**Hand-over note, visit to the hand clinic**

The clinic builds and fits its own aids. It wants a body-powered prosthetic finger for people who have lost most of the right ring finger. The sound middle finger beside it does the work, so there is nothing to charge. They expect to fit about ten a year.

**The hand**
- About 20 mm of finger is left past the web. It is typically 19.5 mm thick, and one build should fit 18 to 21 mm.
- The middle finger is 19.5 mm thick near its last joint. There its centre lies about 26 mm to the side.
- The palm, the back of the hand and the wrist must stay bare.

**What it must do**
- Curl and straighten with the hand, and hold handles of 20 to 40 mm.
- Give about 5 N at the fingertip for 9 N from the middle finger, which is what a wearer can keep up.
- Survive the middle finger's full force, 40 N, without breaking. The clinic accepts a bench test for this.
- Let the middle finger pull free at once if something catches.

**Limits**
- 120 mm long at most when straight.
- 24 mm wide at most ahead of the stump, not counting whatever reaches the middle finger.
- 30 g at most, as it is worn all day.
- Sweat, hand washing, and a parked car at 60 °C.
- The clinic must be able to take up wear with ordinary hand tools, without dismantling it.

**Money**
They can carry 200 euros a finger for materials and shop time, with any tooling spread over the first year's ten.

**Our side**
We are a general prototype and small-series shop: turning and milling, sheet metal, several kinds of 3D printing, laser cutting and a small moulding press. Casting, springs, rubber and fasteners come from the usual suppliers.

**Design reasoning**

**Where the sound finger should push**

I want 5 N at the fingertip from 9 N at the middle finger, and a finger that curls as a finger does. That means three hinges moving together: 90° at the knuckle, 90° at the middle joint and 60° at the tip. With the joints tied 1 : 1 : 0.67, the force ratio follows from how far each point moves per degree of knuckle.

I set the lengths at 25, 31 and 22 mm. With the finger straight, the pad moves 112.6 mm per radian. A push on the first segment, even at its far end, moves 25 mm per radian and gives 9 × 25 / 112.6 = 2 N, which is too little. A push 18.5 mm along the middle segment moves 60.5 mm per radian and gives 4.8 N. Pushing on the fingertip would give more, but it would tie up the sound finger's own tip. So the middle segment carries the ring.

The ring is open on its far side, so that the finger can pull out. Its bore is 21 mm for a 19.5 mm finger, because the natural and artificial joints are not in line and the finger has to slide.

The price of this layout is twist. The push acts 26 mm off the centre plane: 9 × 26 = 0.23 N m at work, and 40 × 26 = 1.04 N m at full force. That twist sizes the knuckle and the middle hinge.

**Tying three joints together in 17 mm**

I compare bars with cords. A crossed bar with its pivots 5.4 mm from the hinge loses lever as it swings: at 45° either side of its best position about 3.8 mm is left. It also needs two more pins per stage, inside segments that I want at 17 mm so that the fingers lie side by side. A cord on a round drum keeps its full lever throughout and can be adjusted, so I take cords. They only pull, so a push on the back of the finger folds the outer joints against the elastics. The clinic has to be asked whether wearers can live with that; if not, the outer joints need return cords as well.

The knuckle cord runs over the knuckle and under the middle hinge, at 5.4 mm radius on both, so the two turn equally. The tip cord runs over the middle hinge at 3.6 mm and under the tip hinge at 5.4 mm, so the tip turns two thirds as far. The worst pull comes in the full fist at 40 N. There the ring's moment about the knuckle less the pad's is 40 × 27.05 − 38.3 × 13.1 = 580 N mm, and 580 / 5.4 = 107 N. The tip cord sees 38 × 10.5 / 5.4 = 74 N. Braided polyethylene line of 0.8 mm is rated at 700 N. The knots are the weak point, so each is pulled to 150 N on the bench.

The drums are part of the plastic pieces. The knuckle cord presses its drum with 107 / (5 × 0.8) = 27 MPa, and the tip cord its smaller one with 74 / (3.2 × 0.8) = 29 MPa. Each knuckle-cord drum belongs to the link that anchors the cord, so the cord winds on and off without sliding.

A latex cord straightens the finger. It acts at 3.7 mm at the knuckle and 7 mm at the middle hinge. The second is the larger, which helps to keep the knuckle cord taut. It stretches by (3.7 + 7) × π/2 = 17 mm and pulls 1.4 to 1.9 N, which costs the wearer about a twentieth of the effort at most. A flat band straightens the tip.

**Holding on to 20 mm of stump**

With the palm and the back of the hand bare, only the stump can carry the base. A closed socket would hold twist best, but a rigid one fits one thickness, and I need 18 to 21 mm from one build. I choose a rubber-lined saddle on top and an 8 mm hook-and-loop strap, trimmed at fitting.

The knuckle hinge then sits 8.75 mm above the stump's centre line. The first segment slopes down 20° when straight, which drops the next hinge by 25 × sin 20° = 8.6 mm, back into line with the stump.

At work the strap pulls one tab with about 0.23 N m / 10.25 mm = 23 N. Each tab's bar therefore starts under the base's flank and reaches down between the strap's two plies.

**Material and process, set by 200 euros and 30 g**

Five moulds at even 2,000 euros each would add 1,000 euros a finger in the first year. Milled aluminium would turn roughly 15 g of plastic into 32 g and break the mass limit. So the base, the first segment, the ring and the fingertip are filament prints. PLA softens at about the temperature of the parked car, so they are PETG. The middle segment takes the ring's twist across its layers, so it is laser-sintered in PA12, also without tooling, and dyed to match. Its cord ways are cleared of powder before assembly.

Printing decides how each piece lies. The base stands on its rear end, so that its bay and the tensioner's hole need no support. The segments and the fingertip lie on the palm side with any fork upright, so that bending runs along the layers. The ring lies flat, with the beads running round its arms. Hinge bores are drilled or reamed afterwards.

The pins are bought stainless steel. At the knuckle the twist puts 1,040 / 13 = 80 N on each wall of the base, and bends the 4 mm pin with 80 × 2.75 = 220 N mm, or 35 MPa. That is about twice what I trust across printed layers, and the cord's pull comes on top. Two glued plastic caps keep the pin in.

The outer hinges have 3 mm dowels, pressed into the forks and running in the hubs. The middle hinge gets the wider hub, 10.4 mm, of which 9.8 mm bears. The twist presses its edges with 1,040 / (9.8² × 3 / 6) = 22 MPa at full force and 5 MPa at work.

The ring is a separate piece because it prints in a different direction from the segment. It slides in on a dovetail, and one 2.2 mm screw from the palm side holds it.

**Tensioning and putting it together**

Each cord ends in a hollow brass M3 screw in line with it, one in the base's rear end and one in the fingertip's nose. A 3 mm hexagon key turns it, and a spring under its flange keeps it set. It moves 2 mm either way, which is 2 / 5.4 rad = 21° at the next hinge. It runs in a brass insert pressed onto a shoulder, so that the cord's pull does not rest on the knurl.

Assembly runs from the hand outward. The liner, insert, spring, tensioner and elastic go into the base, then the first segment and its pin. The ring is fitted to the middle segment. Each cord is threaded and knotted while its outer link is loose, and then the dowel goes in. The band, the elastic's second crimp and the strap come last. Replacing a cord means pressing out a dowel, which is a bench job.

**Check against the brief**

- Fingertip force: 4.8 N straight, 5.1 N with the knuckle at 35° and 8.6 N in the fist, before friction and the elastics. Narrowly missed until the finger is well bent. The brief's handles do bend it: on the 40 mm one the knuckle stands at about 50°, which gives 9 × 58.7 / 94.7 = 5.6 N, but the miss in the straighter finger stays open. To reach 5 N there, before friction, the ring must sit (112.6 × 5 / 9 − 60.5) / 2 = 1 mm farther out, unless the clinic says that 5 N on a handle will do. To be measured on that handle, as friction and the elastics may take more than a tenth; if they do, the ring must move out too.
- Full force of 40 N: to be tested, with the base in a fixture. The corner of the ring's pocket is the weak spot. I estimate 15 to 17 MPa across the layers there, about what PETG bears. That leaves no margin, so the middle segment is laser-sintered in PA12, which bears some 40 MPa across its layers but costs more. Skin would not hold that twist.
- Handles of 20 to 40 mm: met by estimate, to be tried on both sizes. At the finger's root the pad should land first. On a handle straight under the strap, a 2 mm pad would still be 2.2 mm away on the 40 mm size and 3.3 mm away on the 20 mm size when the ring lands. So the rubber pad is 6 mm thick, 4 mm more, which leaves 4 − 3.3 = 0.7 mm for the rubber to give. If it gives more, the pad must be of harder rubber. Its rear edge is cut back by 2 mm, to pass the strap.
- Curling with the hand: to be tested. The thick pad meets the palm about 12° before the stops.
- Stump of 18 to 21 mm: the strap closes on 16 to 23 mm, so the size is met. The hold is to be tested. Near the full fist only the strap's own tension presses the saddle down, so it must be drawn firm. How firm has to be worked out before release, and the clinic asked whether skin and blood flow bear it all day.
- Palm, back of hand and wrist bare: just met on 20 mm of stump, as the saddle takes 19 mm and a tensioner backed right out 1 mm more. A shorter stump would need a shorter base.
- Pulling free: a ring that clasped the finger, with an opening of about 14 mm, would be too narrow for 19.5 mm to leave at once. So it opens to the bore's full 21 mm, and both arms run on straight for 6 mm past the finger's centre, where it pushes; they drive the ring, but do not clasp the finger. To be tested on hands.
- Length: met, 109 mm of the 120 mm allowed, or 111 mm with both tensioners backed right out.
- Width ahead of the stump: met, 21.8 mm over the pin caps against 24 mm.
- Mass: 24 to 26 g by estimate, to be weighed.
- Sweat, washing and 60 °C: to be tested. The natural rubber will age first.
- Taking up wear with hand tools: met for the cords, with one hexagon key and 2 mm, or 21°, of travel. A tired elastic has to be replaced; that this can be done with the hinges pinned isn't shown and must be tried.
- 200 euros: not costed. Materials and shop time, with the turned tensioners and the sintered segment, must be added up before release. Printing without tooling, bought pins and laser-cut rubber serve it.

design.py (build123d, millimetres) builds the pieces and their assembly, and ends with product, the parts list, where each made piece names the folder of its shop programs. Its other words: bodies: what moves as one, the first standing still; joins: how the copies of a body hold; joints: a tree, each at 0 in the pose drawn; holds_by: the pair that keeps a setting, or hand, or load; stops: copies that meet at the end of a range; couples: gears, screws, belts and cables; springs: their two ends; cables: drawn only; order: each copy with the way it comes from, and how far; show: about six seconds of the product at work; stands: false if it is held, hung or bolted down; mounted: what a wall, door or bench holds; in_place: wound, tied or threaded where it sits; yearly: how many are made in a year; spec: the ratings, loads, sizes and flows of such a product; drives: what moves each axis; tools: tool points with their payload. Part 1 of 2:

FILE: design.py
"""Body-powered prosthetic finger.

An open ring on the neighbouring finger swings the middle segment. The knuckle cord passes over the
knuckle and under the middle hinge, the tip cord over the middle hinge and under the tip hinge, so
that all three curl together; each cord has a tensioner. A round elastic and a flat band straighten
them and keep the cords taut. A lined saddle and a hook-and-loop strap hold the base on the stump.

It works with 9 N at the ring, which gives 5 to 9 N on the pad and up to 24 N in the knuckle cord.
Its pieces bear a finger's full 40 N: 21 to 38 N on the pad, 107 N in the knuckle cord, 74 N in the tip cord.

Each printed piece lies with X along the finger, Y toward the ring and Z toward the finger's back.
"""
import math

from build123d import *


# ---- Chain
FIRST_LENGTH, MIDDLE_LENGTH, TIP_LENGTH = 25, 31, 22
WIDTH = 17
KNUCKLE_RANGE, MIDDLE_RANGE, TIP_RANGE = 90, 90, 60
DROOP = 20  # the first segment slopes down to the line of the stump when the finger is straight
TIP_TILT = 5  # and the fingertip is cocked up
TIP_AXIS_RISE = 1  # the tip hinge lies this far above the middle hinge
FLEXION = 35
KNUCKLE_HEIGHT = 71.4
SIDE_GAP, RIM_GAP, SLIDE_GAP, PUSH_GAP = 0.3, 0.4, 0.25, 0.1  # on each side
LEAD_IN, WALL = 0.4, 2
TAPPING_D, TAPPING_LENGTH, PILOT_D, DRILL_POINT = 2.2, 8, 1.8, 118  # the ring's screw

# ---- Hinges
PIN_CAP_D, PIN_CAP, PIN_EDGE = 7, 3.3, 0.6
PIN_D, PIN_LENGTH = 4, 20  # steel under its two printed caps, as it bears the cord and the ring's twist
PIN_RUN_D, PIN_CAP_BORE_D = 4.05, 4.2
DOWEL_D, DOWEL_RUN_D = 3, 3.05  # the forks are reamed to the dowel's size, the hubs drilled to run
KNURL_D, KNURL_START, KNURL_LENGTH, KNURL_RIDGES = 3.1, 0.8, 2, 18  # bites into the left cheek
MIDDLE_DOWEL, TIP_DOWEL = 18, 16
BORE_LEAD_IN = 0.3
EYE_R = 5  # both forks between their stop shoulders, and the middle segment's two hubs
SEAT_R = EYE_R + RIM_GAP
MIDDLE_SLOT, TIP_SLOT = 4.6, 3  # the grooves down the finger's back
# The rear hub bears on 9.8 of its dowel: it rocks 0.3 degrees, and the ring's twist presses its edges with 5 MPa at work and 22 at full force
MIDDLE_FORK, TIP_FORK = 11, 10  # each fork widens under its crown
REAR_LIP, REAR_HEEL = 40, -38  # angles of the middle segment's stop faces about the middle hinge
FRONT_LIP, FRONT_HEEL = 128, 225  # and about the tip hinge

# ---- Cords and elastics
CORD_D, ELASTIC_D = 0.8, 1  # the elastic as it lies stretched
LANE, POCKET_D, POCKET_REACH = 1.6, 3.8, 12  # all cord ways and pockets are printed
CUP_D, CUP_LENGTH, CUP_BORE, CUP_FLOOR, CORD_HOLE_D = 3.6, 4.5, 3.1, 0.5, 1  # room for a figure-eight knot
CRIMP_D, CRIMP_LENGTH, CRIMP_ROOM = 2.2, 2, 2.8  # the elastic's ends
CRIMP_BORE = 0.7  # as closed, well under the elastic's thickness at full stretch
# The knuckle cord's drums belong to the two links that anchor it, so it winds on and off without sliding; it presses them with 6 MPa at work and 27 at full force
DRUM_R, DRUM_RIM_R = EYE_R, 5.7
CORD_R = DRUM_R + CORD_D / 2  # of the knuckle cord at both its hinges, and of the tip cord at the tip hinge
TIP_CORD_R = CORD_R * TIP_RANGE / MIDDLE_RANGE  # at the middle hinge
SMALL_DRUM_R = TIP_CORD_R - CORD_D / 2  # the tip cord's at the middle hinge, and the elastic's at the knuckle
ELASTIC_DRUM_R = 6.5  # at the middle hinge, large enough to keep the knuckle cord taut
HORN_RAKE = 45  # the elastic's drum is a horn, which falls back to the hub within this angle
KNUCKLE_CORD_Y = (1.5, 0.4, -1.75)  # at the tensioner, the knuckle and the middle hinge
TIP_CORD_Y, TIP_TENSIONER_Y = 1.5, 2.3
ELASTIC_Y = (-2.2, -1.5, -1.2, -0.3)  # at the bay's rear wall, the knuckle, the middle hinge and the bridge
CORD_RISE, TIP_CORD_RISE = 50, 25  # slopes at which the cords leave their last drums
CORD_SEAT = 4  # from that drum to the knuckle cord's cup
BAND_WIDTH, BAND_THICK, BAND_Y = 4, 1, -3.9
BAND_BEAD_D, BAND_DIVE, BAND_MOUTH = 2.8, 35, 4  # the beads at its ends, and the slope and open end of its tunnel
BAND_BEAD_Z = (-2.2, -2.7)  # in the middle segment and in the fingertip

# ---- Tensioners: hollow screws in line with their cords, in press-in inserts; 2 either way sets the next hinge by 21 degrees
THREAD_D, THREAD_PITCH, SHANK_LENGTH, RELIEF_D, RELIEF_WIDTH = 3, 0.5, 6.5, 2.3, 1.1
BARREL_D, BARREL_LENGTH, FLANGE_D, FLANGE_THICK, FLANGE_EDGE, KNOT_ROOM = 4.4, 5, 5.4, 1.5, 0.2, 5.5
SOCKET_FLATS = 3  # through the flange, for a 3 mm hexagon key, ISO 2936
INSERT_D, INSERT_LENGTH, INSERT_KNURL_D = 4, 4, 4.1
SHANK_ROOM_D = 3.4  # leaves a shoulder, on which the insert stops and bears the cord's pull
TAKE_UP, TENSIONER_SINK, TENSIONER_ROOM_D = 2, 1, 5.8
SEAT_CONE = 0.6  # from the spring's seat down to the insert, so that the step prints without support
SPRING_D, SPRING_WIRE, SPRING_TURNS, SPRING_FREE = 5.4, 0.4, 6, 12  # drags on the flange with 2 N and keeps it set
TENSIONER_LENGTH, SPRING_FITTED = SHANK_LENGTH + BARREL_LENGTH + FLANGE_THICK, BARREL_LENGTH + TAKE_UP - SEAT_CONE
TENSIONER_DEPTH, SEAT_DEPTH = TENSIONER_SINK + TENSIONER_LENGTH, TENSIONER_SINK + FLANGE_THICK + SPRING_FITTED  # below the mouth
INSERT_DEPTH, FLOOR_DEPTH = SEAT_DEPTH + SEAT_CONE, TENSIONER_DEPTH + TAKE_UP

# ---- Base
BASE_WIDTH, BASE_TOP, BASE_BOTTOM, BASE_EDGE = 15, 10, -0.5, 0.8
BASE_REAR = -32.5
NOSE_X, NOSE_R = 3.5, 8
CHIN_X, HEEL_X = -4, -14  # the underside climbs between these
RIDGE_X, RIDGE_WIDTH, RIDGE_HIGH, RIDGE_SLOPE = (-30.5, -27, -15, -12), 1.6, 0.25, 25
TAB_ENDS, TAB_TOP, TAB_SLOPE, TAB_EDGE = (-9, 10.6), 2, -20, 0.6
TAB_BOTTOM, TAB_LENGTH, TAB_BEVEL = -3, 11.5, 1.2
TAB_INSIDE = 7  # each tab's bar begins under the flank, and reaches down between the strap's two plies
STRAP_X, STRAP_WIDTH, STRAP_THICK = -31, 8, 1
STRAP_LENGTH, STRAP_TAIL = 120, -55  # it is trimmed at fitting, so that each end lies back on it down to this angle
STUMP_D, STUMP_Z = 19.5, -8.75  # as thick as the next finger; the strap closes on 16 to 23
SADDLE_FRONT, SADDLE_RUN_OUT = -13.5, 7
LINER_THICK, LINER_ARC = 1, 64
SADDLE_R, STRAP_R = STUMP_D / 2 + LINER_THICK, STUMP_D / 2 + STRAP_THICK
LINER_LENGTH = SADDLE_FRONT - BASE_REAR - LEAD_IN
BAY_WIDTH, BAY_REAR = BASE_WIDTH - 2 * WALL, BASE_REAR + FLOOR_DEPTH + WALL
BAY_HEIGHT, BAY_Z = 4.2, 5.9
ELASTIC_SEAT_X, ELASTIC_SEAT_Y = -20, -4
DRUM_WRAP, DRUM_STEP_Y = (-80, 135), -0.9  # arc of the knuckle cord's groove, and the step down to the elastic's drum

# ---- First segment
HUB_R, NECK_TOP = 6.5, 5.8
HUB_WIDTH = BAY_WIDTH - 2 * SIDE_GAP
SHOULDER_X, SHOULDER_WIDTH, SHOULDER_R = 12.5, 15, 2
CHEEK_R, CHEEK_EDGE, CHEEK_CORNER, CHEEK_BLEND = 9.5, 1.5, 2, 2
SEAM_ANGLE, SEAM_DEPTH = 100, 0.25  # a fine seam across the cheeks
WEB_REAR, WEB_FRONT = DRUM_RIM_R + RIM_GAP, 17.5
HUB_BEVEL = (90, 255)  # the arc over which the elastic and the base's drum enter the hub's groove
CREST_X, CREST_TOP, CREST_R = 13, 4.2, 3  # the tip cord comes up out of the web over this round crest
CREST_WAY = 2.6  # width of the knuckle cord's way under the crest
TIP_CUP_Z = -1.8

# ---- Middle segment and ring
MIDDLE_TOP, MIDDLE_BOTTOM, MIDDLE_EDGE = 7, -EYE_R, 0.9
REAR_LIP_R, FRONT_LIP_R = 2.5, 1
GROOVE_DEPTH, BRIDGE_X, BRIDGE_LENGTH, BRIDGE_HOLE_Z = 1, 17, 2.2, 4.8
WAIST_X, WAIST_LENGTH, WAIST_DEPTH = 16, 10, 1.3
CORD_ENTRY_X, CORD_SLOT_X, TUNNEL_HIGH, LANE_END = 7, 20, 2, 215  # the tip cord is enclosed between these, and its lane runs out at this angle
RING_X, RING_Y, RING_Z = 18.5, 26, 2.2
RING_D, RING_BORE, RING_BAND = 27.6, 21, 6.5
RING_BORE_RISE = 0.2  # leaves 3.5 under the finger, which presses there, and 3.1 above it
RING_REACH, RING_TIP_R = 6, 1  # length of the straight arms past the finger's centre, and the radius of their corners
ROOT_Y, ROOT_NECK, ROOT_FLARE = 3.1, 4.5, (6.5, 7.5)  # dovetail
ROOT_RELIEF = 10  # its neck rises off the pocket's floor at this angle, so that its flanks and the bridge's face bear the ring's twist
ROOT_TOP, ROOT_BOTTOM, RING_FOOT = MIDDLE_TOP, -0.5, -4
RING_SCREW_Y, RING_SCREW_HOLE_D, RING_SCREW_HEAD_D, RING_SCREW_SINK, RING_PILOT_TOP = 5.3, 2.4, 4.2, 2.9, 5.9

# ---- Fingertip
TIP_TOP, TIP_END_WIDTH = 8, 15.5
TIP_BOTTOM = -8.5  # a full pulp, so that the pad reaches a handle at the finger's root before the ring does
TIP_BROW = 30  # slope from the stop shoulder up to the crown
TIP_CROWN_R, TIP_NOSE_R, TIP_PULP_R, TIP_EDGE = 5, 7, 5, 2
TIP_GROOVE_DEPTH, TIP_GROOVE_X = 2, 3
TIP_LIP, TIP_LIP_R = 3.5, 1  # from the drum to the rounded mouth of the cord's way
BAND_SINK, BAND_CLIMB = 0.7, 27  # depth of the band's track, and its slope from the eye to the crown
BAND_TURN_X, BAND_TURN_R, BAND_SLOT_Z = 19, 5, 2  # where the band turns down through the nose
PAD_X, PAD_LENGTH, PAD_WIDTH, PAD_THICK, PAD_R = 10.5, 13, 11, 6, 2.5  # thick enough to land on a handle before the ring
PAD_BEVEL = 2  # at its rear edge, which passes the strap as the finger closes

FAR = 40
FROM_BASE = (Align.CENTER, Align.CENTER, Align.MIN)
AXIS, MIDDLE_AXIS, TIP_AXIS = (0, 0), (FIRST_LENGTH, 0), (MIDDLE_LENGTH, TIP_AXIS_RISE)
NOSE = (NOSE_X, BASE_TOP - NOSE_R)
PIN_CAP_Y = BASE_WIDTH / 2 + PUSH_GAP
STUMP = (0, STUMP_Z)
REAR_HUB, FRONT_HUB, TONGUE = MIDDLE_FORK - 2 * SIDE_GAP, TIP_FORK - 2 * SIDE_GAP, MIDDLE_SLOT - 2 * SIDE_GAP
MIDDLE_FLEXION, TIP_FLEXION = FLEXION * MIDDLE_RANGE / KNUCKLE_RANGE, FLEXION * TIP_RANGE / KNUCKLE_RANGE


# ---- Points of a side view, as (x, z)
def polar(r, angle, at=AXIS):
    return at[0] + r * math.cos(math.radians(angle)), at[1] + r * math.sin(math.radians(angle))


def run_to(point, slope, x=None, z=None):
    """Where a line from the point, at that slope, reaches x or z."""
    rate = math.tan(math.radians(slope))
    return (x, point[1] + (x - point[0]) * rate) if z is None else (point[0] + (z - point[1]) / rate, z)


def tangent(a, ra, b, rb):
    """Slope of a cord from drum a to drum b; a radius is negative where it passes underneath."""
    return math.degrees(math.atan2(b[1] - a[1], b[0] - a[0]) + math.asin((rb - ra) / math.dist(a, b)))


def over(r, slope, at=AXIS):
    """Where a cord at that slope touches such a drum."""
    return polar(r, slope + 90, at)


def at_y(point, y):
    return Vector(point[0], y, point[1])


def cone_depth(d):
    return d / 2 / math.tan(math.radians(DRILL_POINT / 2))


def facing(point, y, slope):
    """Plane at that point, with its normal at that slope."""
    return Plane(at_y(point, y), x_dir=(0, 1, 0), z_dir=at_y(polar(1, slope), 0))


# ---- Runs of the cords and elastics, each in the side view of the piece that it crosses
BAY_MOUTH = (BAY_REAR, BAY_Z)
BAY_SLOPE = tangent(BAY_MOUTH, 0, AXIS, CORD_R)
CORD_SLOPE = tangent(AXIS, CORD_R, MIDDLE_AXIS, -CORD_R)
CORD_OFF, CORD_LEAVES = over(CORD_R, CORD_SLOPE), over(-CORD_R, CORD_RISE)
CORD_END = polar(CORD_SEAT, CORD_RISE, CORD_LEAVES)

CREST, CREST_CORD_R = (CREST_X, CREST_TOP - CREST_R), CREST_R + CORD_D / 2
TIP_CORD_START = (CREST_X - CREST_CORD_R, TIP_CUP_Z)
TIP_CORD_FALL = tangent(CREST, CREST_CORD_R, MIDDLE_AXIS, TIP_CORD_R)
TIP_CORD_SLOPE = tangent(AXIS, TIP_CORD_R, TIP_AXIS, -CORD_R)
TIP_CORD_OFF, TIP_CORD_ON = over(TIP_CORD_R, TIP_CORD_SLOPE), over(-CORD_R, TIP_CORD_SLOPE, TIP_AXIS)
TUNNEL_SLOPE = tangent(AXIS, SMALL_DRUM_R + TUNNEL_HIGH / 2, TIP_AXIS, -DRUM_R - TUNNEL_HIGH / 2)
TIP_CORD_LEAVES = over(-CORD_R, TIP_CORD_RISE)

# Depth of the inserts' seats, down to where the drill's cone forms the shoulder
INSERT_SEAT = INSERT_LENGTH - cone_depth(INSERT_D - SHANK_ROOM_D)
# Mouths of the two tensioners' holes, with the normal pointing out: in the base's rear end and in the fingertip's nose
TIP_NOSE = (TIP_LENGTH - TIP_NOSE_R, TIP_TOP - TIP_NOSE_R)
TIP_REACH = math.dist(TIP_CORD_LEAVES, TIP_NOSE) + TIP_NOSE_R
BASE_MOUTH = facing((BASE_REAR, BAY_Z), KNUCKLE_CORD_Y[0], 180)
TIP_MOUTH = facing(polar(TIP_REACH, TIP_CORD_RISE, TIP_CORD_LEAVES), TIP_TENSIONER_Y, TIP_CORD_RISE)
# Seats of the knot cups in the middle and the first segment, and of the crimp in the base
MIDDLE_CUP, FIRST_CUP = facing(CORD_END, KNUCKLE_CORD_Y[2], CORD_RISE), facing(TIP_CORD_START, TIP_CORD_Y, -90)
BASE_CRIMP = facing((ELASTIC_SEAT_X, BAY_Z), ELASTIC_SEAT_Y, 180)

ELASTIC_R = (SMALL_DRUM_R + ELASTIC_D / 2, ELASTIC_DRUM_R + ELASTIC_D / 2)
ELASTIC_FALL = tangent(BAY_MOUTH, 0, AXIS, ELASTIC_R[0])
ELASTIC_END = (BRIDGE_X + BRIDGE_LENGTH, BRIDGE_HOLE_Z)
ELASTIC_CLIMB = tangent(AXIS, ELASTIC_R[0], MIDDLE_AXIS, ELASTIC_R[1])
ELASTIC_SLOPE = tangent(AXIS, ELASTIC_R[1], (BRIDGE_X, BRIDGE_HOLE_Z), 0)

BAND_R, BAND_Z = EYE_R + BAND_THICK / 2, TIP_TOP - BAND_SINK + BAND_THICK / 2
BAND_OFF = over(BAND_R, BAND_DIVE, TIP_AXIS)
BAND_REAR_BEAD, BAND_FRONT_BEAD = run_to(BAND_OFF, BAND_DIVE, z=BAND_BEAD_Z[0]), (BAND_TURN_X, BAND_BEAD_Z[1])

# Pilot of the ring's screw, as (start, end)
RING_PILOT = (Vector(RING_X, RING_SCREW_Y, ROOT_BOTTOM), Vector(RING_X, RING_SCREW_Y, RING_PILOT_TOP))


# ---- Shared features
def side(y=0):
    """Plane of a side view at y; its normal points to -Y."""
    return Plane.XZ.offset(-y)


def outline(*corners, mode=Mode.ADD):
    """A polygon, whichever way round it is listed."""
    area = sum(a[0] * b[1] - a[1] * b[0] for a, b in zip(corners, corners[1:] + corners[:1]))
    Polygon(*(corners if area > 0 else corners[::-1]), align=None, mode=mode)


def sector(centre, start, end, mode=Mode.ADD):
    outline(centre, *(polar(FAR / 2, start + (end - start) * k / 6, centre) for k in range(7)), mode=mode)


def disc(centre, r, seam=180, mode=Mode.ADD):
    """A circle that starts and ends at the angle seam."""
    with Locations(Location(centre, seam)):
        Circle(r, mode=mode)


def nearest(sketch, corner):
    return min(sketch.vertices(), key=lambda v: math.dist((v.X, v.Y), corner))


def round_off(sketch, corner, radius):
    fillet(nearest(sketch, corner), radius)


def drill(start, end, d):
    with Locations(Plane(start, z_dir=end - start)):
        Cylinder(d / 2, (end - start).length, align=FROM_BASE, mode=Mode.SUBTRACT)


def pilot(start, end):
    """Blind hole for a tapping screw, with the drill's cone."""
    drill(start, end, PILOT_D)
    with Locations(Plane(end, z_dir=end - start)):
        Cone(PILOT_D / 2, 0, cone_depth(PILOT_D), align=FROM_BASE, mode=Mode.SUBTRACT)


def pocket(seat, d, depth):
    """Round room ahead of a seat, or behind it if the depth is negative."""
    drill(seat.origin, seat.offset(depth).origin, d)


def tensioner_hole(mouth):
    """Room for the head and its spring, which sits on the step; below that the insert's seat, its shoulder and room for the shank."""
    pocket(mouth.offset(1), TENSIONER_ROOM_D, -SEAT_DEPTH - 1)
    with Locations(mouth.offset(-SEAT_DEPTH)):
        CounterSinkHole(INSERT_D / 2, INSERT_D / 2 + SEAT_CONE, depth=SEAT_CONE + INSERT_SEAT, counter_sink_angle=90)
    with Locations(mouth.offset(-INSERT_DEPTH - INSERT_SEAT)):
        CounterSinkHole(SHANK_ROOM_D / 2, INSERT_D / 2, depth=FLOOR_DEPTH - INSERT_DEPTH - INSERT_SEAT, counter_sink_angle=DRILL_POINT)


def bead_pocket(centre):
    """Section of the room for one of the band's beads, open toward the palm."""
    outline(*((centre[0] + way * (BAND_BEAD_D / 2 + PUSH_GAP), z) for way, z in ((-1, centre[1]), (1, centre[1]), (1, -FAR), (-1, -FAR))))
    disc(centre, BAND_BEAD_D / 2 + PUSH_GAP, -90)


def hinge_bore(centre, d, width):
    """A cross bore with a lead-in at both mouths."""
    for way in (1, -1):
        with Locations(Plane(at_y(centre, way * width / 2), z_dir=(0, way, 0))):
            CounterSinkHole(d / 2, d / 2 + BORE_LEAD_IN, depth=width, counter_sink_angle=90)


def fork_lead_in(centre, slot, start, end, r=EYE_R):
    """Bevels both edges of a slot in a round eye, between two angles."""
    way = at_y(polar(1, start), 0)
    with BuildSketch(Plane(at_y(centre, 0), x_dir=way, z_dir=way.cross(Vector(0, 1, 0)))) as bevel:
        outline((r - LEAD_IN, -slot / 2), (r + LEAD_IN, -slot / 2 - 2 * LEAD_IN), (r + LEAD_IN, slot / 2 + 2 * LEAD_IN), (r - LEAD_IN, slot / 2))
    revolve(bevel.sketch, Axis(at_y(centre, 0), (0, -1, 0)), end - start, mode=Mode.SUBTRACT)


def knurl(d, knurl_d):
    """Section of the ridges of a straight knurl."""
    ridge = knurl_d - d
    with PolarLocations(knurl_d / 2 - ridge, KNURL_RIDGES):
        RegularPolygon(ridge, 4)


def barrel_plan(rear, widest, front, end_width):
    """Plan of a link whose flanks are arcs: WIDTH at widest, end_width at the farther end."""
    reach, fall = max(widest - rear, front - widest), (WIDTH - end_width) / 2
    r = (reach ** 2 + fall ** 2) / (2 * fall)
    with BuildSketch() as plan:
        with Locations(((rear + front) / 2, 0)):
            Rectangle(front - rear + 2, FAR)
        for way in (1, -1):
            disc((widest, way * (WIDTH / 2 - r)), r, -90 * way, Mode.INTERSECT)
    return plan.sketch


def flank_edges(part):
    flanks = part.faces().sort_by(Axis.Y)
    return flanks[0].edges() + flanks[-1].edges()


def tab_corners(end):
    """Upper corners of a tab's section, at its root and at its end."""
    corners = (run_to((BASE_WIDTH / 2, TAB_TOP), TAB_SLOPE, x=y) for y in (TAB_INSIDE, abs(end)))
    return [(math.copysign(y, end), z) for y, z in corners]


def dovetail(gap):
    """Plan of the ring's root."""
    half, neck = RING_BAND / 2 + gap, ROOT_NECK / 2 + gap
    shift = gap * math.tan(math.atan2(half - neck, ROOT_FLARE[1] - ROOT_FLARE[0]) / 2)  # the flanks keep the same gap
    corners = [(half, ROOT_Y - gap), (half, ROOT_FLARE[0] + shift), (neck, ROOT_FLARE[1] + shift), (neck, WIDTH / 2 + 1)]
    outline(*((RING_X + x, y) for x, y in corners), *((RING_X - x, y) for x, y in corners[::-1]))


# ---- Made pieces
def make_base():
    """Box that rides on the stump: the knuckle's fork and drum under a round nose, a saddle, and two tabs for the strap."""
    straight, closed = -DROOP, -DROOP - KNUCKLE_RANGE
    chin, heel = (CHIN_X, NOSE[1] - NOSE_R), (HEEL_X, BASE_BOTTOM)
    lip, wall = over(NECK_TOP, straight), over(-HUB_R, closed)
    with BuildPart() as base:
        with BuildSketch(side()) as profile:
            outline((BASE_REAR, BASE_TOP), (BASE_REAR, BASE_BOTTOM), heel, chin, (NOSE_X, chin[1]), (NOSE_X, BASE_TOP))
            disc(NOSE, NOSE_R)
            round_off(profile, chin, NOSE_R)
            round_off(profile, heel, WALL)
        extrude(amount=BASE_WIDTH / 2, both=True)
        fillet([e for e in flank_edges(base) if e.center().X > BASE_REAR + 1], BASE_EDGE)
        # Low ridges across the top
        with BuildSketch(side()):
            with Locations(*((x, BASE_TOP) for x in RIDGE_X)):
                Trapezoid(RIDGE_WIDTH, RIDGE_HIGH, RIDGE_SLOPE, align=(Align.CENTER, Align.MIN))
        extrude(amount=BASE_WIDTH / 2 - BASE_EDGE, both=True)
        # Side tabs; the strap comes up through a slot behind each and is folded over it
        for end in TAB_ENDS:
            way, (root, top) = math.copysign(1, end), tab_corners(end)
            inside, foot = way * (BASE_WIDTH / 2 - WALL), run_to(top, tangent(top, 0, STUMP, way * STRAP_R), z=TAB_BOTTOM)
            with BuildSketch(Plane.YZ.offset(BASE_REAR)) as section:
                outline((inside, TAB_TOP), root, top, foot, (inside, TAB_BOTTOM))
                round_off(section, top, TAB_EDGE)
                round_off(section, foot, TAB_EDGE)
            tab = extrude(amount=TAB_LENGTH, mode=Mode.PRIVATE)
            with BuildSketch(mode=Mode.PRIVATE) as plan:
                front, wide = BASE_REAR + TAB_LENGTH, foot[0]
                outline((BASE_REAR, 0), (BASE_REAR, wide - way * TAB_BEVEL), (BASE_REAR + TAB_BEVEL, wide), (front - TAB_BEVEL, wide), (front, wide - way * TAB_BEVEL), (front, 0))
            add(tab & extrude(plan.sketch, amount=FAR, both=True, mode=Mode.PRIVATE))
            with BuildSketch(Plane.YZ.offset(STRAP_X - SLIDE_GAP)) as slot:
                back, roof = root[0] - way * (STRAP_THICK + SIDE_GAP), TAB_TOP + STRAP_THICK + SIDE_GAP
                outline((back, -FAR), (root[0], -FAR), root, top, (end, roof), (back, roof))
                round_off(slot, root, TAB_EDGE)
            extrude(amount=STRAP_WIDTH + 2 * SLIDE_GAP, mode=Mode.SUBTRACT)
        # Fork and bay: the lip of the nose stops the straight finger, the sloping wall below the bay the closed one
        with BuildSketch(side()):
            disc(NOSE, NOSE_R - WALL)
            disc(AXIS, HUB_R + RIM_GAP, 0)
            outline(lip, polar(FAR, straight, lip), polar(FAR, closed, wall), wall)
            with Locations(BAY_MOUTH):
                Rectangle(NOSE_X - BAY_REAR, BAY_HEIGHT, align=(Align.MIN, Align.CENTER))
        extrude(amount=BAY_WIDTH / 2, both=True, mode=Mode.SUBTRACT)
        # Fixed drums in the middle of the fork: the elastic's on the left, the knuckle cord's with its groove on the right
        floor = BAY_Z - BAY_HEIGHT / 2
        for r, left, right in ((SMALL_DRUM_R, -TONGUE / 2, DRUM_STEP_Y), (DRUM_RIM_R, DRUM_STEP_Y, TONGUE / 2)):
            under, upper = polar(r, closed), polar(r, DRUM_WRAP[1])
            foot, shoulder = polar(HUB_R + RIM_GAP, closed - 90, under), run_to(upper, DRUM_WRAP[1] - 90, z=min(floor, upper[1] - PUSH_GAP))
            with BuildSketch(side(right)):
                disc(AXIS, r)
                outline(under, foot, (foot[0], shoulder[1]), shoulder, upper)
            extrude(amount=right - left)
        way, flare = at_y(polar(1, DRUM_WRAP[0]), 0), CORD_D / 2 + DRUM_RIM_R - DRUM_R
        with BuildSketch(Plane((0, KNUCKLE_CORD_Y[1], 0), x_dir=way, z_dir=way.cross(Vector(0, 1, 0)))):
            outline((DRUM_R, -CORD_D / 2), (HUB_R, -flare), (HUB_R, flare), (DRUM_R, CORD_D / 2))
        revolve(axis=Axis((0, 0, 0), (0, -1, 0)), revolution_arc=DRUM_WRAP[1] - DRUM_WRAP[0], mode=Mode.SUBTRACT)
        # Saddle
        with BuildSketch(Plane.XZ):
            with Locations(STUMP):
                end = SADDLE_FRONT + SADDLE_RUN_OUT
                outline((BASE_REAR, 0), (BASE_REAR, SADDLE_R + LEAD_IN), (BASE_REAR + LEAD_IN, SADDLE_R), (SADDLE_FRONT, SADDLE_R), (end, SADDLE_R - SADDLE_RUN_OUT), (end, 0))
        revolve(axis=Axis(at_y(STUMP, 0), (1, 0, 0)), mode=Mode.SUBTRACT)
        hinge_bore(AXIS, PIN_RUN_D, BASE_WIDTH)
        # The knuckle cord's tensioner and the elastic's anchor, both reached from behind
        tensioner_hole(BASE_MOUTH)
        pocket(BASE_MOUTH, LANE, BASE_REAR - BAY_REAR)
        pocket(BASE_CRIMP, CRIMP_ROOM, ELASTIC_SEAT_X - BASE_REAR)
        with BuildSketch(Plane.XY.offset(BAY_Z)):
            ends = (ELASTIC_SEAT_X, ELASTIC_SEAT_Y), (BAY_REAR, ELASTIC_Y[0])
            outline(*((x, y - LANE / 2) for x, y in ends), *((x, y + LANE / 2) for x, y in ends[::-1]))
        extrude(amount=LANE / 2, both=True, mode=Mode.SUBTRACT)
    return base.part


def make_tensioner():
    """Hollow screw whose barrel holds a cord's knot below the hexagon socket; backing it out takes up the cord"""
    hole, shank, relief, barrel, flange, bore = (d / 2 for d in (CORD_HOLE_D, THREAD_D, RELIEF_D, BARREL_D, FLANGE_D, CUP_BORE))
    neck, shoulder, floor = SHANK_LENGTH - RELIEF_WIDTH, SHANK_LENGTH + BARREL_LENGTH, TENSIONER_LENGTH - KNOT_ROOM
    with BuildPart() as tensioner:
        with BuildSketch(Plane.XZ) as section:
            outline((hole, 0), (shank, 0), (shank, neck), (relief, neck), (relief, SHANK_LENGTH), (barrel, SHANK_LENGTH), (barrel, shoulder), (flange, shoulder),
                    (flange, TENSIONER_LENGTH), (bore, TENSIONER_LENGTH), (bore, floor), (hole, floor - cone_depth(CUP_BORE - CORD_HOLE_D)))
            for corner, size in (((shank, 0), LEAD_IN), ((barrel, SHANK_LENGTH), FLANGE_EDGE), ((flange, TENSIONER_LENGTH), FLANGE_EDGE)):
                chamfer(nearest(section, corner), size)
        revolve(axis=Axis.Z)
        with BuildSketch(Plane.XY.offset(shoulder)):
            RegularPolygon(SOCKET_FLATS / 2, 6, major_radius=False)
        extrude(amount=FLANGE_THICK, mode=Mode.SUBTRACT)
    return tensioner.part


def make_liner():
    """Non-slip rubber between the saddle and the stump"""
    with BuildPart() as liner:
        with BuildSketch(Plane.YZ):
            Circle(SADDLE_R)
            Circle(STUMP_D / 2, mode=Mode.SUBTRACT)
            sector(AXIS, 90 - LINER_ARC / 2, 90 + LINER_ARC / 2, Mode.INTERSECT)
        extrude(amount=LINER_LENGTH)
    return liner.part


def make_pin_cap():
    """One on each end of the knuckle's pin, which bottoms in it."""
    with BuildPart() as cap:
        Cylinder(PIN_CAP_D / 2, PIN_CAP, align=FROM_BASE)
        chamfer(cap.edges().group_by(Axis.Z)[-1], LEAD_IN)
        fillet(cap.edges().group_by(Axis.Z)[0], PIN_EDGE)
        Cylinder(PIN_CAP_BORE_D / 2, PIN_LENGTH / 2 - PIN_CAP_Y, align=FROM_BASE, mode=Mode.SUBTRACT)
        chamfer(cap.edges().group_by(Axis.Z)[0].sort_by(SortBy.RADIUS)[0], SIDE_GAP)
    return cap.part


def make_first_segment():
    """Split hub at the knuckle, two round cheeks at the middle hinge, an open cord groove between them."""
    straight, closed = REAR_LIP + DROOP, REAR_HEEL + DROOP - MIDDLE_RANGE
    with BuildPart() as first:
        # Cheeks; the middle segment swings between their two stop shoulders
        with BuildSketch(side()) as profile:
            disc(MIDDLE_AXIS, CHEEK_R, 0)
            outline((SHOULDER_X, -HUB_R), (FIRST_LENGTH, -HUB_R), (FIRST_LENGTH, NECK_TOP), (SHOULDER_X, NECK_TOP))
            outline((0, -HUB_R), (0, -FAR), (FAR, -FAR), (FAR, -HUB_R), mode=Mode.SUBTRACT)
            sector(MIDDLE_AXIS, closed, straight, Mode.SUBTRACT)
            disc(MIDDLE_AXIS, EYE_R)
            round_off(profile, polar(CHEEK_R, straight, MIDDLE_AXIS), CHEEK_CORNER)
            round_off(profile, (FIRST_LENGTH - math.sqrt(CHEEK_R ** 2 - NECK_TOP ** 2), NECK_TOP), CHEEK_BLEND)
            round_off(profile, (SHOULDER_X, NECK_TOP), SHOULDER_R)
        extrude(amount=WIDTH, both=True)
        extrude(barrel_plan(SHOULDER_X, FIRST_LENGTH, FIRST_LENGTH + CHEEK_R, SHOULDER_WIDTH), amount=FAR, both=True, mode=Mode.INTERSECT)
        fillet([e for e in flank_edges(first) if e.center().Z > EYE_R - 1], CHEEK_EDGE)
        with BuildSketch(side()):
            with Locations(Location(polar(CHEEK_R, SEAM_ANGLE, MIDDLE_AXIS), SEAM_ANGLE)):
                RegularPolygon(SEAM_DEPTH, 4)
        extrude(amount=WIDTH, both=True, mode=Mode.SUBTRACT)
        # Hub and neck, which lie in the fork of the base
        with BuildSketch(side()):
            disc(AXIS, HUB_R, 0)
            outline((0, -HUB_R), (SHOULDER_X + SHOULDER_R, -HUB_R), (SHOULDER_X + SHOULDER_R, NECK_TOP), (0, NECK_TOP))
        neck = extrude(amount=HUB_WIDTH / 2, both=True, mode=Mode.PRIVATE)
        add(neck.chamfer(SIDE_GAP, None, [e for e in flank_edges(neck) if e.center().X < 0]))
        # The groove leaves a web, which stays clear under the knuckle cord
        floor = over(CORD_R - LANE / 2, CORD_SLOPE)
        with BuildSketch(side()):
            Rectangle(2 * FAR, FAR)
            outline((WEB_REAR, -HUB_R), (WEB_FRONT, -HUB_R), run_to(floor, CORD_SLOPE, x=WEB_FRONT), run_to(floor, CORD_SLOPE, x=WEB_REAR), mode=Mode.SUBTRACT)
        extrude(amount=MIDDLE_SLOT / 2, both=True, mode=Mode.SUBTRACT)
        # The tip cord's crest bridges the knuckle cord and ties both walls together against the ring's twist
        rear, roof = CREST_X - CREST_R, over(CORD_R + LANE / 2, CORD_SLOPE)
        with BuildSketch(side(MIDDLE_SLOT / 2)):
            disc(CREST, CREST_R, -90)
            outline((rear, CREST[1]), (rear, -HUB_R), (WEB_FRONT, -HUB_R), (WEB_FRONT, SMALL_DRUM_R), (CREST_X, CREST_TOP))
        extrude(amount=MIDDLE_SLOT)
        with BuildSketch(side(CREST_WAY - MIDDLE_SLOT / 2)):
            outline(*(run_to(line, CORD_SLOPE, x=x) for line, x in ((floor, rear), (floor, WEB_FRONT), (roof, WEB_FRONT), (roof, rear))))
        extrude(amount=CREST_WAY, mode=Mode.SUBTRACT)
        # The tip cord's way down through the web, and the pocket of its cup
        with BuildSketch(side(TIP_CORD_Y)):
            outline((rear, TIP_CUP_Z), (rear, CREST_TOP), (rear - LANE, CREST_TOP), (rear - LANE, TIP_CUP_Z))
        extrude(amount=LANE / 2, both=True, mode=Mode.SUBTRACT)
        pocket(FIRST_CUP, POCKET_D, POCKET_REACH)
        # Room for the middle segment's hub, under the crowns of the cheeks and open toward the palm
        with BuildSketch(side()):
            disc(MIDDLE_AXIS, SEAT_R, 0)
            with Locations(MIDDLE_AXIS):
                Rectangle(2 * SEAT_R, FAR, align=(Align.CENTER, Align.MAX))
        extrude(amount=MIDDLE_FORK / 2, both=True, mode=Mode.SUBTRACT)
        fork_lead_in(MIDDLE_AXIS, MIDDLE_FORK, closed, straight)
        fork_lead_in(AXIS, MIDDLE_SLOT, *HUB_BEVEL, HUB_R)
        hinge_bore(AXIS, PIN_RUN_D, HUB_WIDTH)
        hinge_bore(MIDDLE_AXIS, DOWEL_D, WIDTH)
    return first.part


def make_middle_segment():
    """Waisted block with a wide hub at each end; the ring is let into its side."""
    rear_lip, front_lip = run_to(AXIS, REAR_LIP, z=MIDDLE_TOP), run_to(TIP_AXIS, FRONT_LIP, z=MIDDLE_TOP)
    rear_heel, front_heel = run_to(AXIS, REAR_HEEL, z=MIDDLE_BOTTOM), run_to(TIP_AXIS, FRONT_HEEL, z=MIDDLE_BOTTOM)
    waist_r = (WAIST_LENGTH ** 2 / 4 + WAIST_DEPTH ** 2) / (2 * WAIST_DEPTH)
    with BuildPart() as middle:
        with BuildSketch(Plane.XY.offset(MIDDLE_BOTTOM)):
            Rectangle(MIDDLE_LENGTH, WIDTH, align=(Align.MIN, Align.CENTER))
            disc((WAIST_X, WAIST_DEPTH - WIDTH / 2 - waist_r), waist_r, -90, Mode.SUBTRACT)
        extrude(amount=MIDDLE_TOP - MIDDLE_BOTTOM)
        fillet([e for e in middle.edges().group_by(Axis.Z)[-1] if abs(e.center().Y) > 1], MIDDLE_EDGE)
        chamfer([e for e in middle.edges().group_by(Axis.Z)[0] if abs(e.center().Y) > 1], LEAD_IN)
        # Four stop faces
        with BuildSketch(side()) as profile:
            outline(AXIS, rear_lip, front_lip, TIP_AXIS, front_heel, rear_heel)
            round_off(profile, rear_lip, REAR_LIP_R)
            round_off(profile, front_lip, FRONT_LIP_R)
        extrude(amount=WIDTH, both=True, mode=Mode.INTERSECT)
        # Both hubs, which are also the cords' drums, and room beside them for the forks' eyes
        for centre, width, seam in ((AXIS, REAR_HUB, 0), (TIP_AXIS, FRONT_HUB, 180)):
            with BuildSketch(side(-width / 2), side(width / 2 + WIDTH)):
                disc(centre, SEAT_R, seam + 180)
            extrude(amount=WIDTH, mode=Mode.SUBTRACT)
            with BuildSketch(side()):
                disc(centre, EYE_R, seam)
            extrude(amount=width / 2, both=True)
        # The elastic's horn stands on the rear hub, in the groove between the cheeks
        horn, step = ELASTIC_CLIMB + 90 + MIDDLE_RANGE - DROOP, TIP_CORD_Y - LANE / 2
        with BuildSketch(side(step)):
            disc(AXIS, MIDDLE_TOP, 0)
            sector(AXIS, 90, horn, Mode.INTERSECT)
            outline(polar(MIDDLE_TOP, horn), polar(EYE_R, horn + HORN_RAKE), (BRIDGE_X, 0), (BRIDGE_X, MIDDLE_TOP), (0, MIDDLE_TOP), AXIS)
        extrude(amount=TONGUE / 2 + step)
        # The knuckle cord's way from under the rear hub up to its cup
        inner, outer = over(-DRUM_R, CORD_RISE), over(-DRUM_R - LANE, CORD_RISE)
        with BuildSketch(side(KNUCKLE_CORD_Y[2])):
            outline(inner, polar(CORD_SEAT, CORD_RISE, inner), polar(CORD_SEAT, CORD_RISE, outer), outer)
        extrude(amount=LANE / 2, both=True, mode=Mode.SUBTRACT)
        pocket(MIDDLE_CUP, POCKET_D, POCKET_REACH)
        # The tip cord's way: over a small drum in the rear hub, down a tunnel, and out of a slot to pass under the front hub
        floor, roof = over(SMALL_DRUM_R, TUNNEL_SLOPE), over(-DRUM_R, TUNNEL_SLOPE, TIP_AXIS)
        with BuildSketch(side(TIP_CORD_Y)):
            sector(AXIS, TUNNEL_SLOPE + 90, LANE_END)
            disc(AXIS, SMALL_DRUM_R, -90, Mode.SUBTRACT)
            outline(floor, run_to(floor, TUNNEL_SLOPE, x=CORD_SLOT_X), (CORD_SLOT_X, -FAR), (roof[0], -FAR), roof,
                    run_to(roof, TUNNEL_SLOPE, x=CORD_ENTRY_X), (CORD_ENTRY_X, FAR), (floor[0], FAR))
        extrude(amount=LANE / 2, both=True, mode=Mode.SUBTRACT)
        hinge_bore(AXIS, DOWEL_RUN_D, REAR_HUB)
        hinge_bore(TIP_AXIS, DOWEL_RUN_D, FRONT_HUB)
        # A hollow in the belly takes the strap when the finger is closed
        hinge, hollow = polar(FIRST_LENGTH, -DROOP - KNUCKLE_RANGE), STRAP_R + SLIDE_GAP
        near, far = hinge[0] - STRAP_X - STRAP_WIDTH - SLIDE_GAP, hinge[0] - STRAP_X + SLIDE_GAP
        stump = (0, hinge[1] - STUMP_Z)
        with BuildSketch(side()):
            with Locations(stump):
                outline((near - hollow, 0), (near, hollow), (far, hollow), (far + hollow, 0))
        revolve(axis=Axis(at_y(stump, 0), (1, 0, 0)), mode=Mode.SUBTRACT)
        # The elastic's track round its drum, its groove along the back, and the pocket behind the bridge
        crest = over(ELASTIC_DRUM_R, ELASTIC_SLOPE)
        with BuildSketch(side(ELASTIC_Y[2] + ELASTIC_D)):
            sector(AXIS, ELASTIC_SLOPE + 90, 180)
            disc(AXIS, ELASTIC_DRUM_R, 0, Mode.SUBTRACT)
        extrude(amount=WIDTH, mode=Mode.SUBTRACT)
        floor, deep, wall = MIDDLE_TOP - GROOVE_DEPTH, BRIDGE_HOLE_Z - CRIMP_ROOM / 2, ELASTIC_END[0] + CRIMP_ROOM
        with BuildSketch(side()):
            outline(crest, (BRIDGE_X, BRIDGE_HOLE_Z - ELASTIC_D), (BRIDGE_X, FAR), (crest[0], FAR))
            outline((ELASTIC_END[0], FAR), (ELASTIC_END[0], deep), (wall, deep), (wall, floor), (MIDDLE_LENGTH, floor), (MIDDLE_LENGTH, FAR))
        extrude(amount=TONGUE / 2, both=True, mode=Mode.SUBTRACT)
        drill(at_y((BRIDGE_X, BRIDGE_HOLE_Z), ELASTIC_Y[3]), at_y(ELASTIC_END, ELASTIC_Y[3]), LANE)
        # Tunnel of the tip band, whose floor runs onto the front hub, with the pocket of its bead
        with BuildSketch(side(BAND_Y)):
            with Locations(Location(polar(SIDE_GAP, BAND_DIVE + 90, BAND_REAR_BEAD), BAND_DIVE)):
                Rectangle(math.dist(BAND_REAR_BEAD, BAND_OFF) + BAND_R, BAND_THICK + 2 * SIDE_GAP, align=(Align.MIN, Align.CENTER))
            bead_pocket(BAND_REAR_BEAD)
        extrude(amount=BAND_WIDTH / 2 + SLIDE_GAP, both=True, mode=Mode.SUBTRACT)
        with BuildSketch(side(-FRONT_HUB / 2)):
            outline(BAND_OFF, TIP_AXIS, polar(-BAND_MOUTH, BAND_DIVE, TIP_AXIS), polar(-BAND_MOUTH, BAND_DIVE, BAND_OFF))
        extrude(amount=BAND_WIDTH / 2 + SLIDE_GAP - BAND_Y - FRONT_HUB / 2, mode=Mode.SUBTRACT)
        # Dovetail pocket of the ring, and its screw
        with BuildSketch(Plane.XY.offset(ROOT_BOTTOM)):
            dovetail(PUSH_GAP)
        extrude(amount=FAR, mode=Mode.SUBTRACT)
        with Locations(Plane((RING_X, RING_SCREW_Y, MIDDLE_BOTTOM), z_dir=(0, 0, -1))):
            CounterBoreHole(RING_SCREW_HOLE_D / 2, RING_SCREW_HEAD_D / 2 + SLIDE_GAP, RING_SCREW_SINK)
    return middle.part


def make_drive_ring():
    """Open ring that straddles the neighbouring finger, on a bridge with a dovetail root."""
    centre, outer, face = (RING_Y, RING_Z), RING_D / 2, WIDTH / 2 + PUSH_GAP
    above, below = (face, ROOT_TOP), (face, RING_FOOT)
    with BuildPart() as ring:
        with BuildSketch(Plane.XY.offset(ROOT_BOTTOM)):
            dovetail(0)
        extrude(amount=ROOT_TOP - ROOT_BOTTOM)
        chamfer(ring.edges().group_by(Axis.Z)[0], LEAD_IN)
        # The root sits on its wide end only, round the screw
        with BuildSketch(Plane.YZ.offset(RING_X)):
            heel = (ROOT_FLARE[0], ROOT_BOTTOM)
            outline(heel, run_to(heel, ROOT_RELIEF, x=face), (face, ROOT_BOTTOM))
        extrude(amount=RING_BAND, both=True, mode=Mode.SUBTRACT)
        pilot(*RING_PILOT)
        with BuildSketch(Plane.YZ.offset(RING_X)) as profile:
            disc(centre, outer, 0)
            outline(above, over(outer, tangent(above, 0, centre, outer), centre), over(-outer, tangent(below, 0, centre, -outer), centre), below)
            # Two straight arms, open to the bore's full width
            end, middle, bore = RING_Y + RING_REACH, RING_Z + RING_BORE_RISE, RING_BORE / 2
            top, roof, floor, bottom = RING_Z + outer, middle + bore, middle - bore, RING_Z - outer
            outline((RING_Y, bottom), (FAR, bottom), (FAR, top), (RING_Y, top))
            outline((end, -FAR), (2 * FAR, -FAR), (2 * FAR, FAR), (end, FAR), mode=Mode.SUBTRACT)
            outline((RING_Y, floor), (FAR, floor), (FAR, roof), (RING_Y, roof), mode=Mode.SUBTRACT)
            disc((RING_Y, middle), bore, 0, Mode.SUBTRACT)
            for z in (top, roof, floor, bottom):
                round_off(profile, (end, z), RING_TIP_R)
        extrude(amount=RING_BAND / 2, both=True)
        ends = ring.faces().filter_by(Axis.X).sort_by(SortBy.AREA)[-2:]
        chamfer([e for e in ends.edges() if e.center().Y > face + 0.1], LEAD_IN)
    return ring.part


def make_fingertip():
    """Forked tip with a groove down its back and a track for the band on its left half."""
    straight, closed = FRONT_LIP - TIP_TILT, FRONT_HEEL - TIP_TILT + TIP_RANGE
    rear, crown = -EYE_R - TIP_EDGE, (0, TIP_TOP)
    with BuildPart() as tip:
        with BuildSketch(side()) as profile:
            outline((rear, TIP_BOTTOM), (TIP_LENGTH, TIP_BOTTOM), (TIP_LENGTH, TIP_TOP), crown, run_to(crown, TIP_BROW, x=rear))
            round_off(profile, crown, TIP_CROWN_R)
            round_off(profile, (TIP_LENGTH, TIP_TOP), TIP_NOSE_R)
            round_off(profile, (TIP_LENGTH, TIP_BOTTOM), TIP_PULP_R)
        extrude(amount=WIDTH, both=True)
        extrude(barrel_plan(rear, 0, TIP_LENGTH, TIP_END_WIDTH), amount=FAR, both=True, mode=Mode.INTERSECT)
        fillet([e for e in flank_edges(tip) if e.center().X > rear + 0.5], TIP_EDGE)
        # The middle segment swings between the two stop shoulders
        with BuildSketch(side()):
            sector(AXIS, straight, closed)
            disc(AXIS, EYE_R, 0, Mode.SUBTRACT)
        extrude(amount=WIDTH, both=True, mode=Mode.SUBTRACT)
        # Groove down the back, and room under the crown for the middle segment's hub, open where the band comes off it
        floor = TIP_TOP - TIP_GROOVE_DEPTH
        with BuildSketch(side()):
            outline((-FAR, floor), (FAR, floor), (FAR, FAR), (-FAR, FAR))
        extrude(amount=TIP_SLOT / 2, both=True, mode=Mode.SUBTRACT)
        with BuildSketch(side()):
            disc(AXIS, SEAT_R)
            outline((-FAR, 0), (-FAR, -FAR), (TIP_GROOVE_X, -FAR), (TIP_GROOVE_X, 0))
        extrude(amount=TIP_FORK / 2, both=True, mode=Mode.SUBTRACT)
        with BuildSketch(side(TIP_SLOT / 2)):
            outline((-FAR, 0), (TIP_GROOVE_X, 0), (TIP_GROOVE_X, FAR), (-FAR, FAR))
        extrude(amount=(TIP_SLOT + TIP_FORK) / 2, mode=Mode.SUBTRACT)
        fork_lead_in(AXIS, TIP_FORK, straight, closed)
        hinge_bore(AXIS, DOWEL_D, WIDTH)
        # The tip cord's way, and its tensioner in the nose
        lower, upper = over(-CORD_R - CORD_D / 2 - PUSH_GAP, TIP_CORD_RISE), over(LANE - CORD_R - CORD_D / 2 - PUSH_GAP, TIP_CORD_RISE)
        lip, reach = polar(TIP_LIP, TIP_CORD_RISE, lower), TIP_REACH - TENSIONER_DEPTH
        with BuildSketch(side(TIP_TENSIONER_Y + LANE / 2)) as way:
            outline(upper, polar(reach, TIP_CORD_RISE, upper), polar(reach, TIP_CORD_RISE, lower), lip, run_to(lip, CORD_RISE, x=upper[0]))
            round_off(way, lip, TIP_LIP_R)
        extrude(amount=TIP_TENSIONER_Y - TIP_CORD_Y + LANE, mode=Mode.SUBTRACT)
        tensioner_hole(TIP_MOUTH)
        # Track of the band, its slot through the nose and the pocket of its bead
        foot, floor, wall = over(EYE_R, BAND_CLIMB), BAND_Z - BAND_THICK / 2, BAND_TURN_X - BAND_THICK / 2
        crest, outer = run_to(foot, BAND_CLIMB, z=floor), wall + BAND_THICK + 2 * SIDE_GAP
        with BuildSketch(side(-TIP_SLOT / 2)) as track:
            outline(foot, crest, (wall, floor), (wall, BAND_FRONT_BEAD[1]), (outer, BAND_FRONT_BEAD[1]), (outer, BAND_SLOT_Z), (FAR, BAND_SLOT_Z), (FAR, FAR), (-FAR, FAR), (-FAR, foot[1]))
            round_off(track, crest, BAND_TURN_R - BAND_THICK / 2)
            round_off(track, (wall, floor), BAND_TURN_R - BAND_THICK / 2)
            bead_pocket(BAND_FRONT_BEAD)
            with Locations(BAND_FRONT_BEAD):
                Rectangle(FAR, FAR, align=(Align.MIN, Align.MAX))
        extrude(amount=BAND_WIDTH / 2 + SLIDE_GAP - BAND_Y - TIP_SLOT / 2, mode=Mode.SUBTRACT)
    return tip.part


def make_tip_pad():
    """Rubber grip under the fingertip"""
    with BuildPart() as pad:
        with BuildSketch():
            RectangleRounded(PAD_LENGTH, PAD_WIDTH, PAD_R)
        extrude(amount=PAD_THICK)
        rear = -PAD_LENGTH / 2
        with BuildSketch(side()):
            outline((rear - PAD_BEVEL, 2 * PAD_BEVEL), (rear - PAD_BEVEL, -PAD_BEVEL), (rear + 2 * PAD_BEVEL, -PAD_BEVEL))
        extrude(amount=PAD_WIDTH, both=True, mode=Mode.SUBTRACT)
    return pad.part


# ---- Bought pieces
def make_tip_band():
    """Flat elastic, stretched as it lies on the bent fingertip; each end is rolled up and glued into a bead."""
    dive = BAND_DIVE + TIP_FLEXION - TIP_TILT
    bead, foot = polar(-math.dist(BAND_REAR_BEAD, BAND_OFF), dive, over(BAND_R, dive)), over(BAND_R, BAND_CLIMB)
    with BuildPart() as band:
        with BuildSketch(side(BAND_Y)):
            with BuildLine():
                Line(bead, over(BAND_R, dive))
                CenterArc(AXIS, BAND_R, dive + 90, BAND_CLIMB - dive)
                FilletPolyline(foot, run_to(foot, BAND_CLIMB, z=BAND_Z), (BAND_TURN_X, BAND_Z), BAND_FRONT_BEAD, radius=BAND_TURN_R)
                offset(amount=BAND_THICK / 2, side=Side.BOTH)
            make_face()
            with Locations(bead, BAND_FRONT_BEAD):
                Circle(BAND_BEAD_D / 2)
        extrude(amount=BAND_WIDTH / 2, both=True)
    return band.part

def make_strap():
    """Loop strap with a non-slip back and 25 of hook at each end, as trimmed and drawn up on the stump."""
    with BuildPart() as strap:
        with BuildSketch(Plane.YZ.offset(STRAP_X)):
            # Round the stump, with both ends lying back on it
            disc(STUMP, STRAP_R + STRAP_THICK, 90)
            sector(STUMP, -180 - STRAP_TAIL, STRAP_TAIL, Mode.SUBTRACT)
            disc(STUMP, STRAP_R, 90)
            outline((-FAR, STUMP_Z), (FAR, STUMP_Z), (FAR, FAR), (-FAR, FAR), mode=Mode.SUBTRACT)
            # Up through each slot and over its tab
            for end in TAB_ENDS:
                way, (root, top) = math.copysign(1, end), tab_corners(end)
                flank = over(way * STRAP_R, tangent(top, 0, STUMP, way * STRAP_R), STUMP)
                with BuildSketch(mode=Mode.PRIVATE) as core:
                    outline((root[0], STUMP_Z), root, top, flank, (way * STRAP_R, STUMP_Z))
                    round_off(core, root, TAB_EDGE)
                    round_off(core, top, TAB_EDGE)
                add(offset(core.sketch, STRAP_THICK, mode=Mode.PRIVATE) - (core.sketch - Pos(STUMP) * Circle(STRAP_R, mode=Mode.PRIVATE)))
            disc(STUMP, STUMP_D / 2, 90, Mode.SUBTRACT)
        extrude(amount=STRAP_WIDTH)
    return strap.part


def make_knot_cup():
    with BuildPart() as cup:
        Cylinder(CUP_D / 2, CUP_LENGTH, align=FROM_BASE)
        with Locations((0, 0, CUP_LENGTH)):
            CounterBoreHole(CORD_HOLE_D / 2, CUP_BORE / 2, CUP_LENGTH - CUP_FLOOR)
        fillet(cup.edges().filter_by(GeomType.CIRCLE).group_by(SortBy.RADIUS)[0], CUP_FLOOR / 2 - PUSH_GAP / 2)
    return cup.part


def make_crimp():
    """Sleeve as it is closed on the elastic"""
    with BuildPart() as crimp:
        Cylinder(CRIMP_D / 2, CRIMP_LENGTH, align=FROM_BASE)
        Hole(CRIMP_BORE / 2)
    return crimp.part


def make_insert():
    """Press-in insert, M3, with a straight knurl; it is pressed cold onto its shoulder, chamfer first, with a pin punch."""
    bore, outer = THREAD_D / 2, INSERT_D / 2
    with BuildPart() as insert:
        with BuildSketch(Plane.XZ):
            outline((bore, 0), (outer, 0), (outer, -INSERT_SEAT), (SHANK_ROOM_D / 2, -INSERT_LENGTH), (bore, -INSERT_LENGTH))
        revolve(axis=Axis.Z)
        with BuildSketch():
            knurl(INSERT_D, INSERT_KNURL_D)
        extrude(amount=KNURL_START - INSERT_LENGTH)
    return insert.part


def make_tension_spring():
    """Open, ground ends"""
    with BuildPart() as spring:
        with BuildLine():
            coil = Helix(SPRING_FITTED / SPRING_TURNS, SPRING_FITTED, (SPRING_D - SPRING_WIRE) / 2)
        with BuildSketch(Plane(coil @ 0, z_dir=coil % 0)):
            Circle(SPRING_WIRE / 2)
        sweep(is_frenet=True)
        Box(FAR, FAR, SPRING_FITTED, align=FROM_BASE, mode=Mode.INTERSECT)
    return spring.part


def make_main_pin():
    """ISO 2338"""
    with BuildPart() as pin:
        Cylinder(PIN_D / 2, PIN_LENGTH, align=FROM_BASE)
        chamfer(pin.edges().filter_by(GeomType.CIRCLE), PIN_D / 10)
    return pin.part


def dowel(length):
    """Hinge pin for plastics, with a straight knurl at the end that goes in last."""
    with BuildPart() as part:
        Cylinder(DOWEL_D / 2, length, align=FROM_BASE)
        chamfer(part.edges().filter_by(GeomType.CIRCLE), DOWEL_D / 10)
        with BuildSketch(Plane.XY.offset(KNURL_START)):
            knurl(DOWEL_D, KNURL_D)
        extrude(amount=KNURL_LENGTH)
    return part.part


def make_middle_dowel():
    return dowel(MIDDLE_DOWEL)


def make_tip_dowel():
    return dowel(TIP_DOWEL)


def make_ring_screw():
    """Pan-head tapping screw with a cross recess"""
    r, head_r, head, point = TAPPING_D / 2, RING_SCREW_HEAD_D / 2, 1.8, 1.8
    with BuildPart() as screw:
        with BuildSketch(Plane.XZ):
            outline((0, -TAPPING_LENGTH), (0.2, -TAPPING_LENGTH), (r, point - TAPPING_LENGTH), (r, 0), (head_r, 0), (head_r, 1.1), (1.4, head), (0, head))
        revolve(axis=Axis.Z)
        with BuildSketch(Plane.XY.offset(head)):
            Rectangle(TAPPING_D, 0.5)
            Rectangle(0.5, TAPPING_D)
        extrude(amount=-head / 2, mode=Mode.SUBTRACT)
    return screw.part


# ---- The links as worn
BASE = Pos(0, 0, KNUCKLE_HEIGHT) * Rot(0, 0, -90)
FIRST = BASE * Rot(0, DROOP + FLEXION, 0)
MIDDLE = FIRST * Pos(at_y(MIDDLE_AXIS, 0)) * Rot(0, MIDDLE_FLEXION - DROOP, 0)
TIP = MIDDLE * Pos(at_y(TIP_AXIS, 0)) * Rot(0, TIP_FLEXION - TIP_TILT, 0)
ACROSS, LEFTWARD = Rot(-90, 0, 0), Rot(90, 0, 0)

# The knuckle cord's fittings come first, then the tip cord's
MOUTHS = [BASE * BASE_MOUTH.location, TIP * TIP_MOUTH.location]
CUPS = [MIDDLE * MIDDLE_CUP.location, FIRST * FIRST_CUP.location]
CRIMPS = [BASE * BASE_CRIMP.location, MIDDLE * facing(ELASTIC_END, ELASTIC_Y[3], 0).location]

if __name__ == "__main__":
    pin_cap, cup, crimp = make_pin_cap(), make_knot_cup(), make_crimp()
    insert, tensioner, spring = make_insert(), make_tensioner(), make_tension_spring()
    assembly = Compound(children=[
        BASE * make_base(),  # Base-1
        BASE * Pos(BASE_REAR + LEAD_IN, 0, STUMP_Z) * make_liner(),  # Liner-1
        BASE * make_strap(),  # Strap-1
        BASE * Pos(0, -PIN_LENGTH / 2, 0) * ACROSS * make_main_pin(),  # Main pin-1
        BASE * Pos(0, PIN_CAP_Y, 0) * ACROSS * pin_cap,  # Pin cap-1
        BASE * Pos(0, -PIN_CAP_Y, 0) * LEFTWARD * pin_cap,  # Pin cap-2
        FIRST * make_first_segment(),  # First segment-1
        FIRST * Pos(FIRST_LENGTH, -MIDDLE_DOWEL / 2, 0) * ACROSS * make_middle_dowel(),  # Middle dowel-1
        MIDDLE * make_middle_segment(),  # Middle segment-1
        MIDDLE * make_drive_ring(),  # Drive ring-1
        MIDDLE * Pos(RING_X, RING_SCREW_Y, MIDDLE_BOTTOM + RING_SCREW_SINK) * Rot(180, 0, 0) * make_ring_screw(),  # Ring screw-1
        TIP * make_fingertip(),  # Fingertip-1
        TIP * Pos(0, -TIP_DOWEL / 2, 0) * ACROSS * make_tip_dowel(),  # Tip dowel-1
        TIP * Pos(PAD_X, 0, TIP_BOTTOM - PAD_THICK) * make_tip_pad(),  # Tip pad-1
        TIP * make_tip_band(),  # Tip band-1
        *[mouth * Pos(0, 0, -INSERT_DEPTH) * insert for mouth in MOUTHS],  # Insert
        *[mouth * Pos(0, 0, -TENSIONER_DEPTH) * tensioner for mouth in MOUTHS],  # Tensioner
        *[mouth * Pos(0, 0, -SEAT_DEPTH) * spring for mouth in MOUTHS],  # Tension spring
        *[seat * cup for seat in CUPS],  # Knot cup
        *[seat * crimp for seat in CRIMPS],  # Crimp
    ])


def spot(link, point, y=0):
    return list((link * Pos(at_y(point, y))).position)


def heading(link, slope):
    return list(Vector(spot(link, polar(1, slope))) - link.position)


def cord(d, finish, *run):
    """A cord through (body, point, y, slope), listed from the hand outward."""
    links = {"base": BASE, "first": FIRST, "middle": MIDDLE, "tip": TIP}
    return {"d": d, "finish": finish, "through": [[body, spot(links[body], point, y), heading(links[body], slope)] for body, point, y, slope in run]}


# Braided polyethylene line, 700 N. Each end is a figure-eight knot with a melted tail, pulled to 150 N on the bench and sealed with glue.
# Equal drums make the middle hinge turn as far as the knuckle
KNOT_DEPTH = TENSIONER_SINK + KNOT_ROOM - CUP_LENGTH / 2
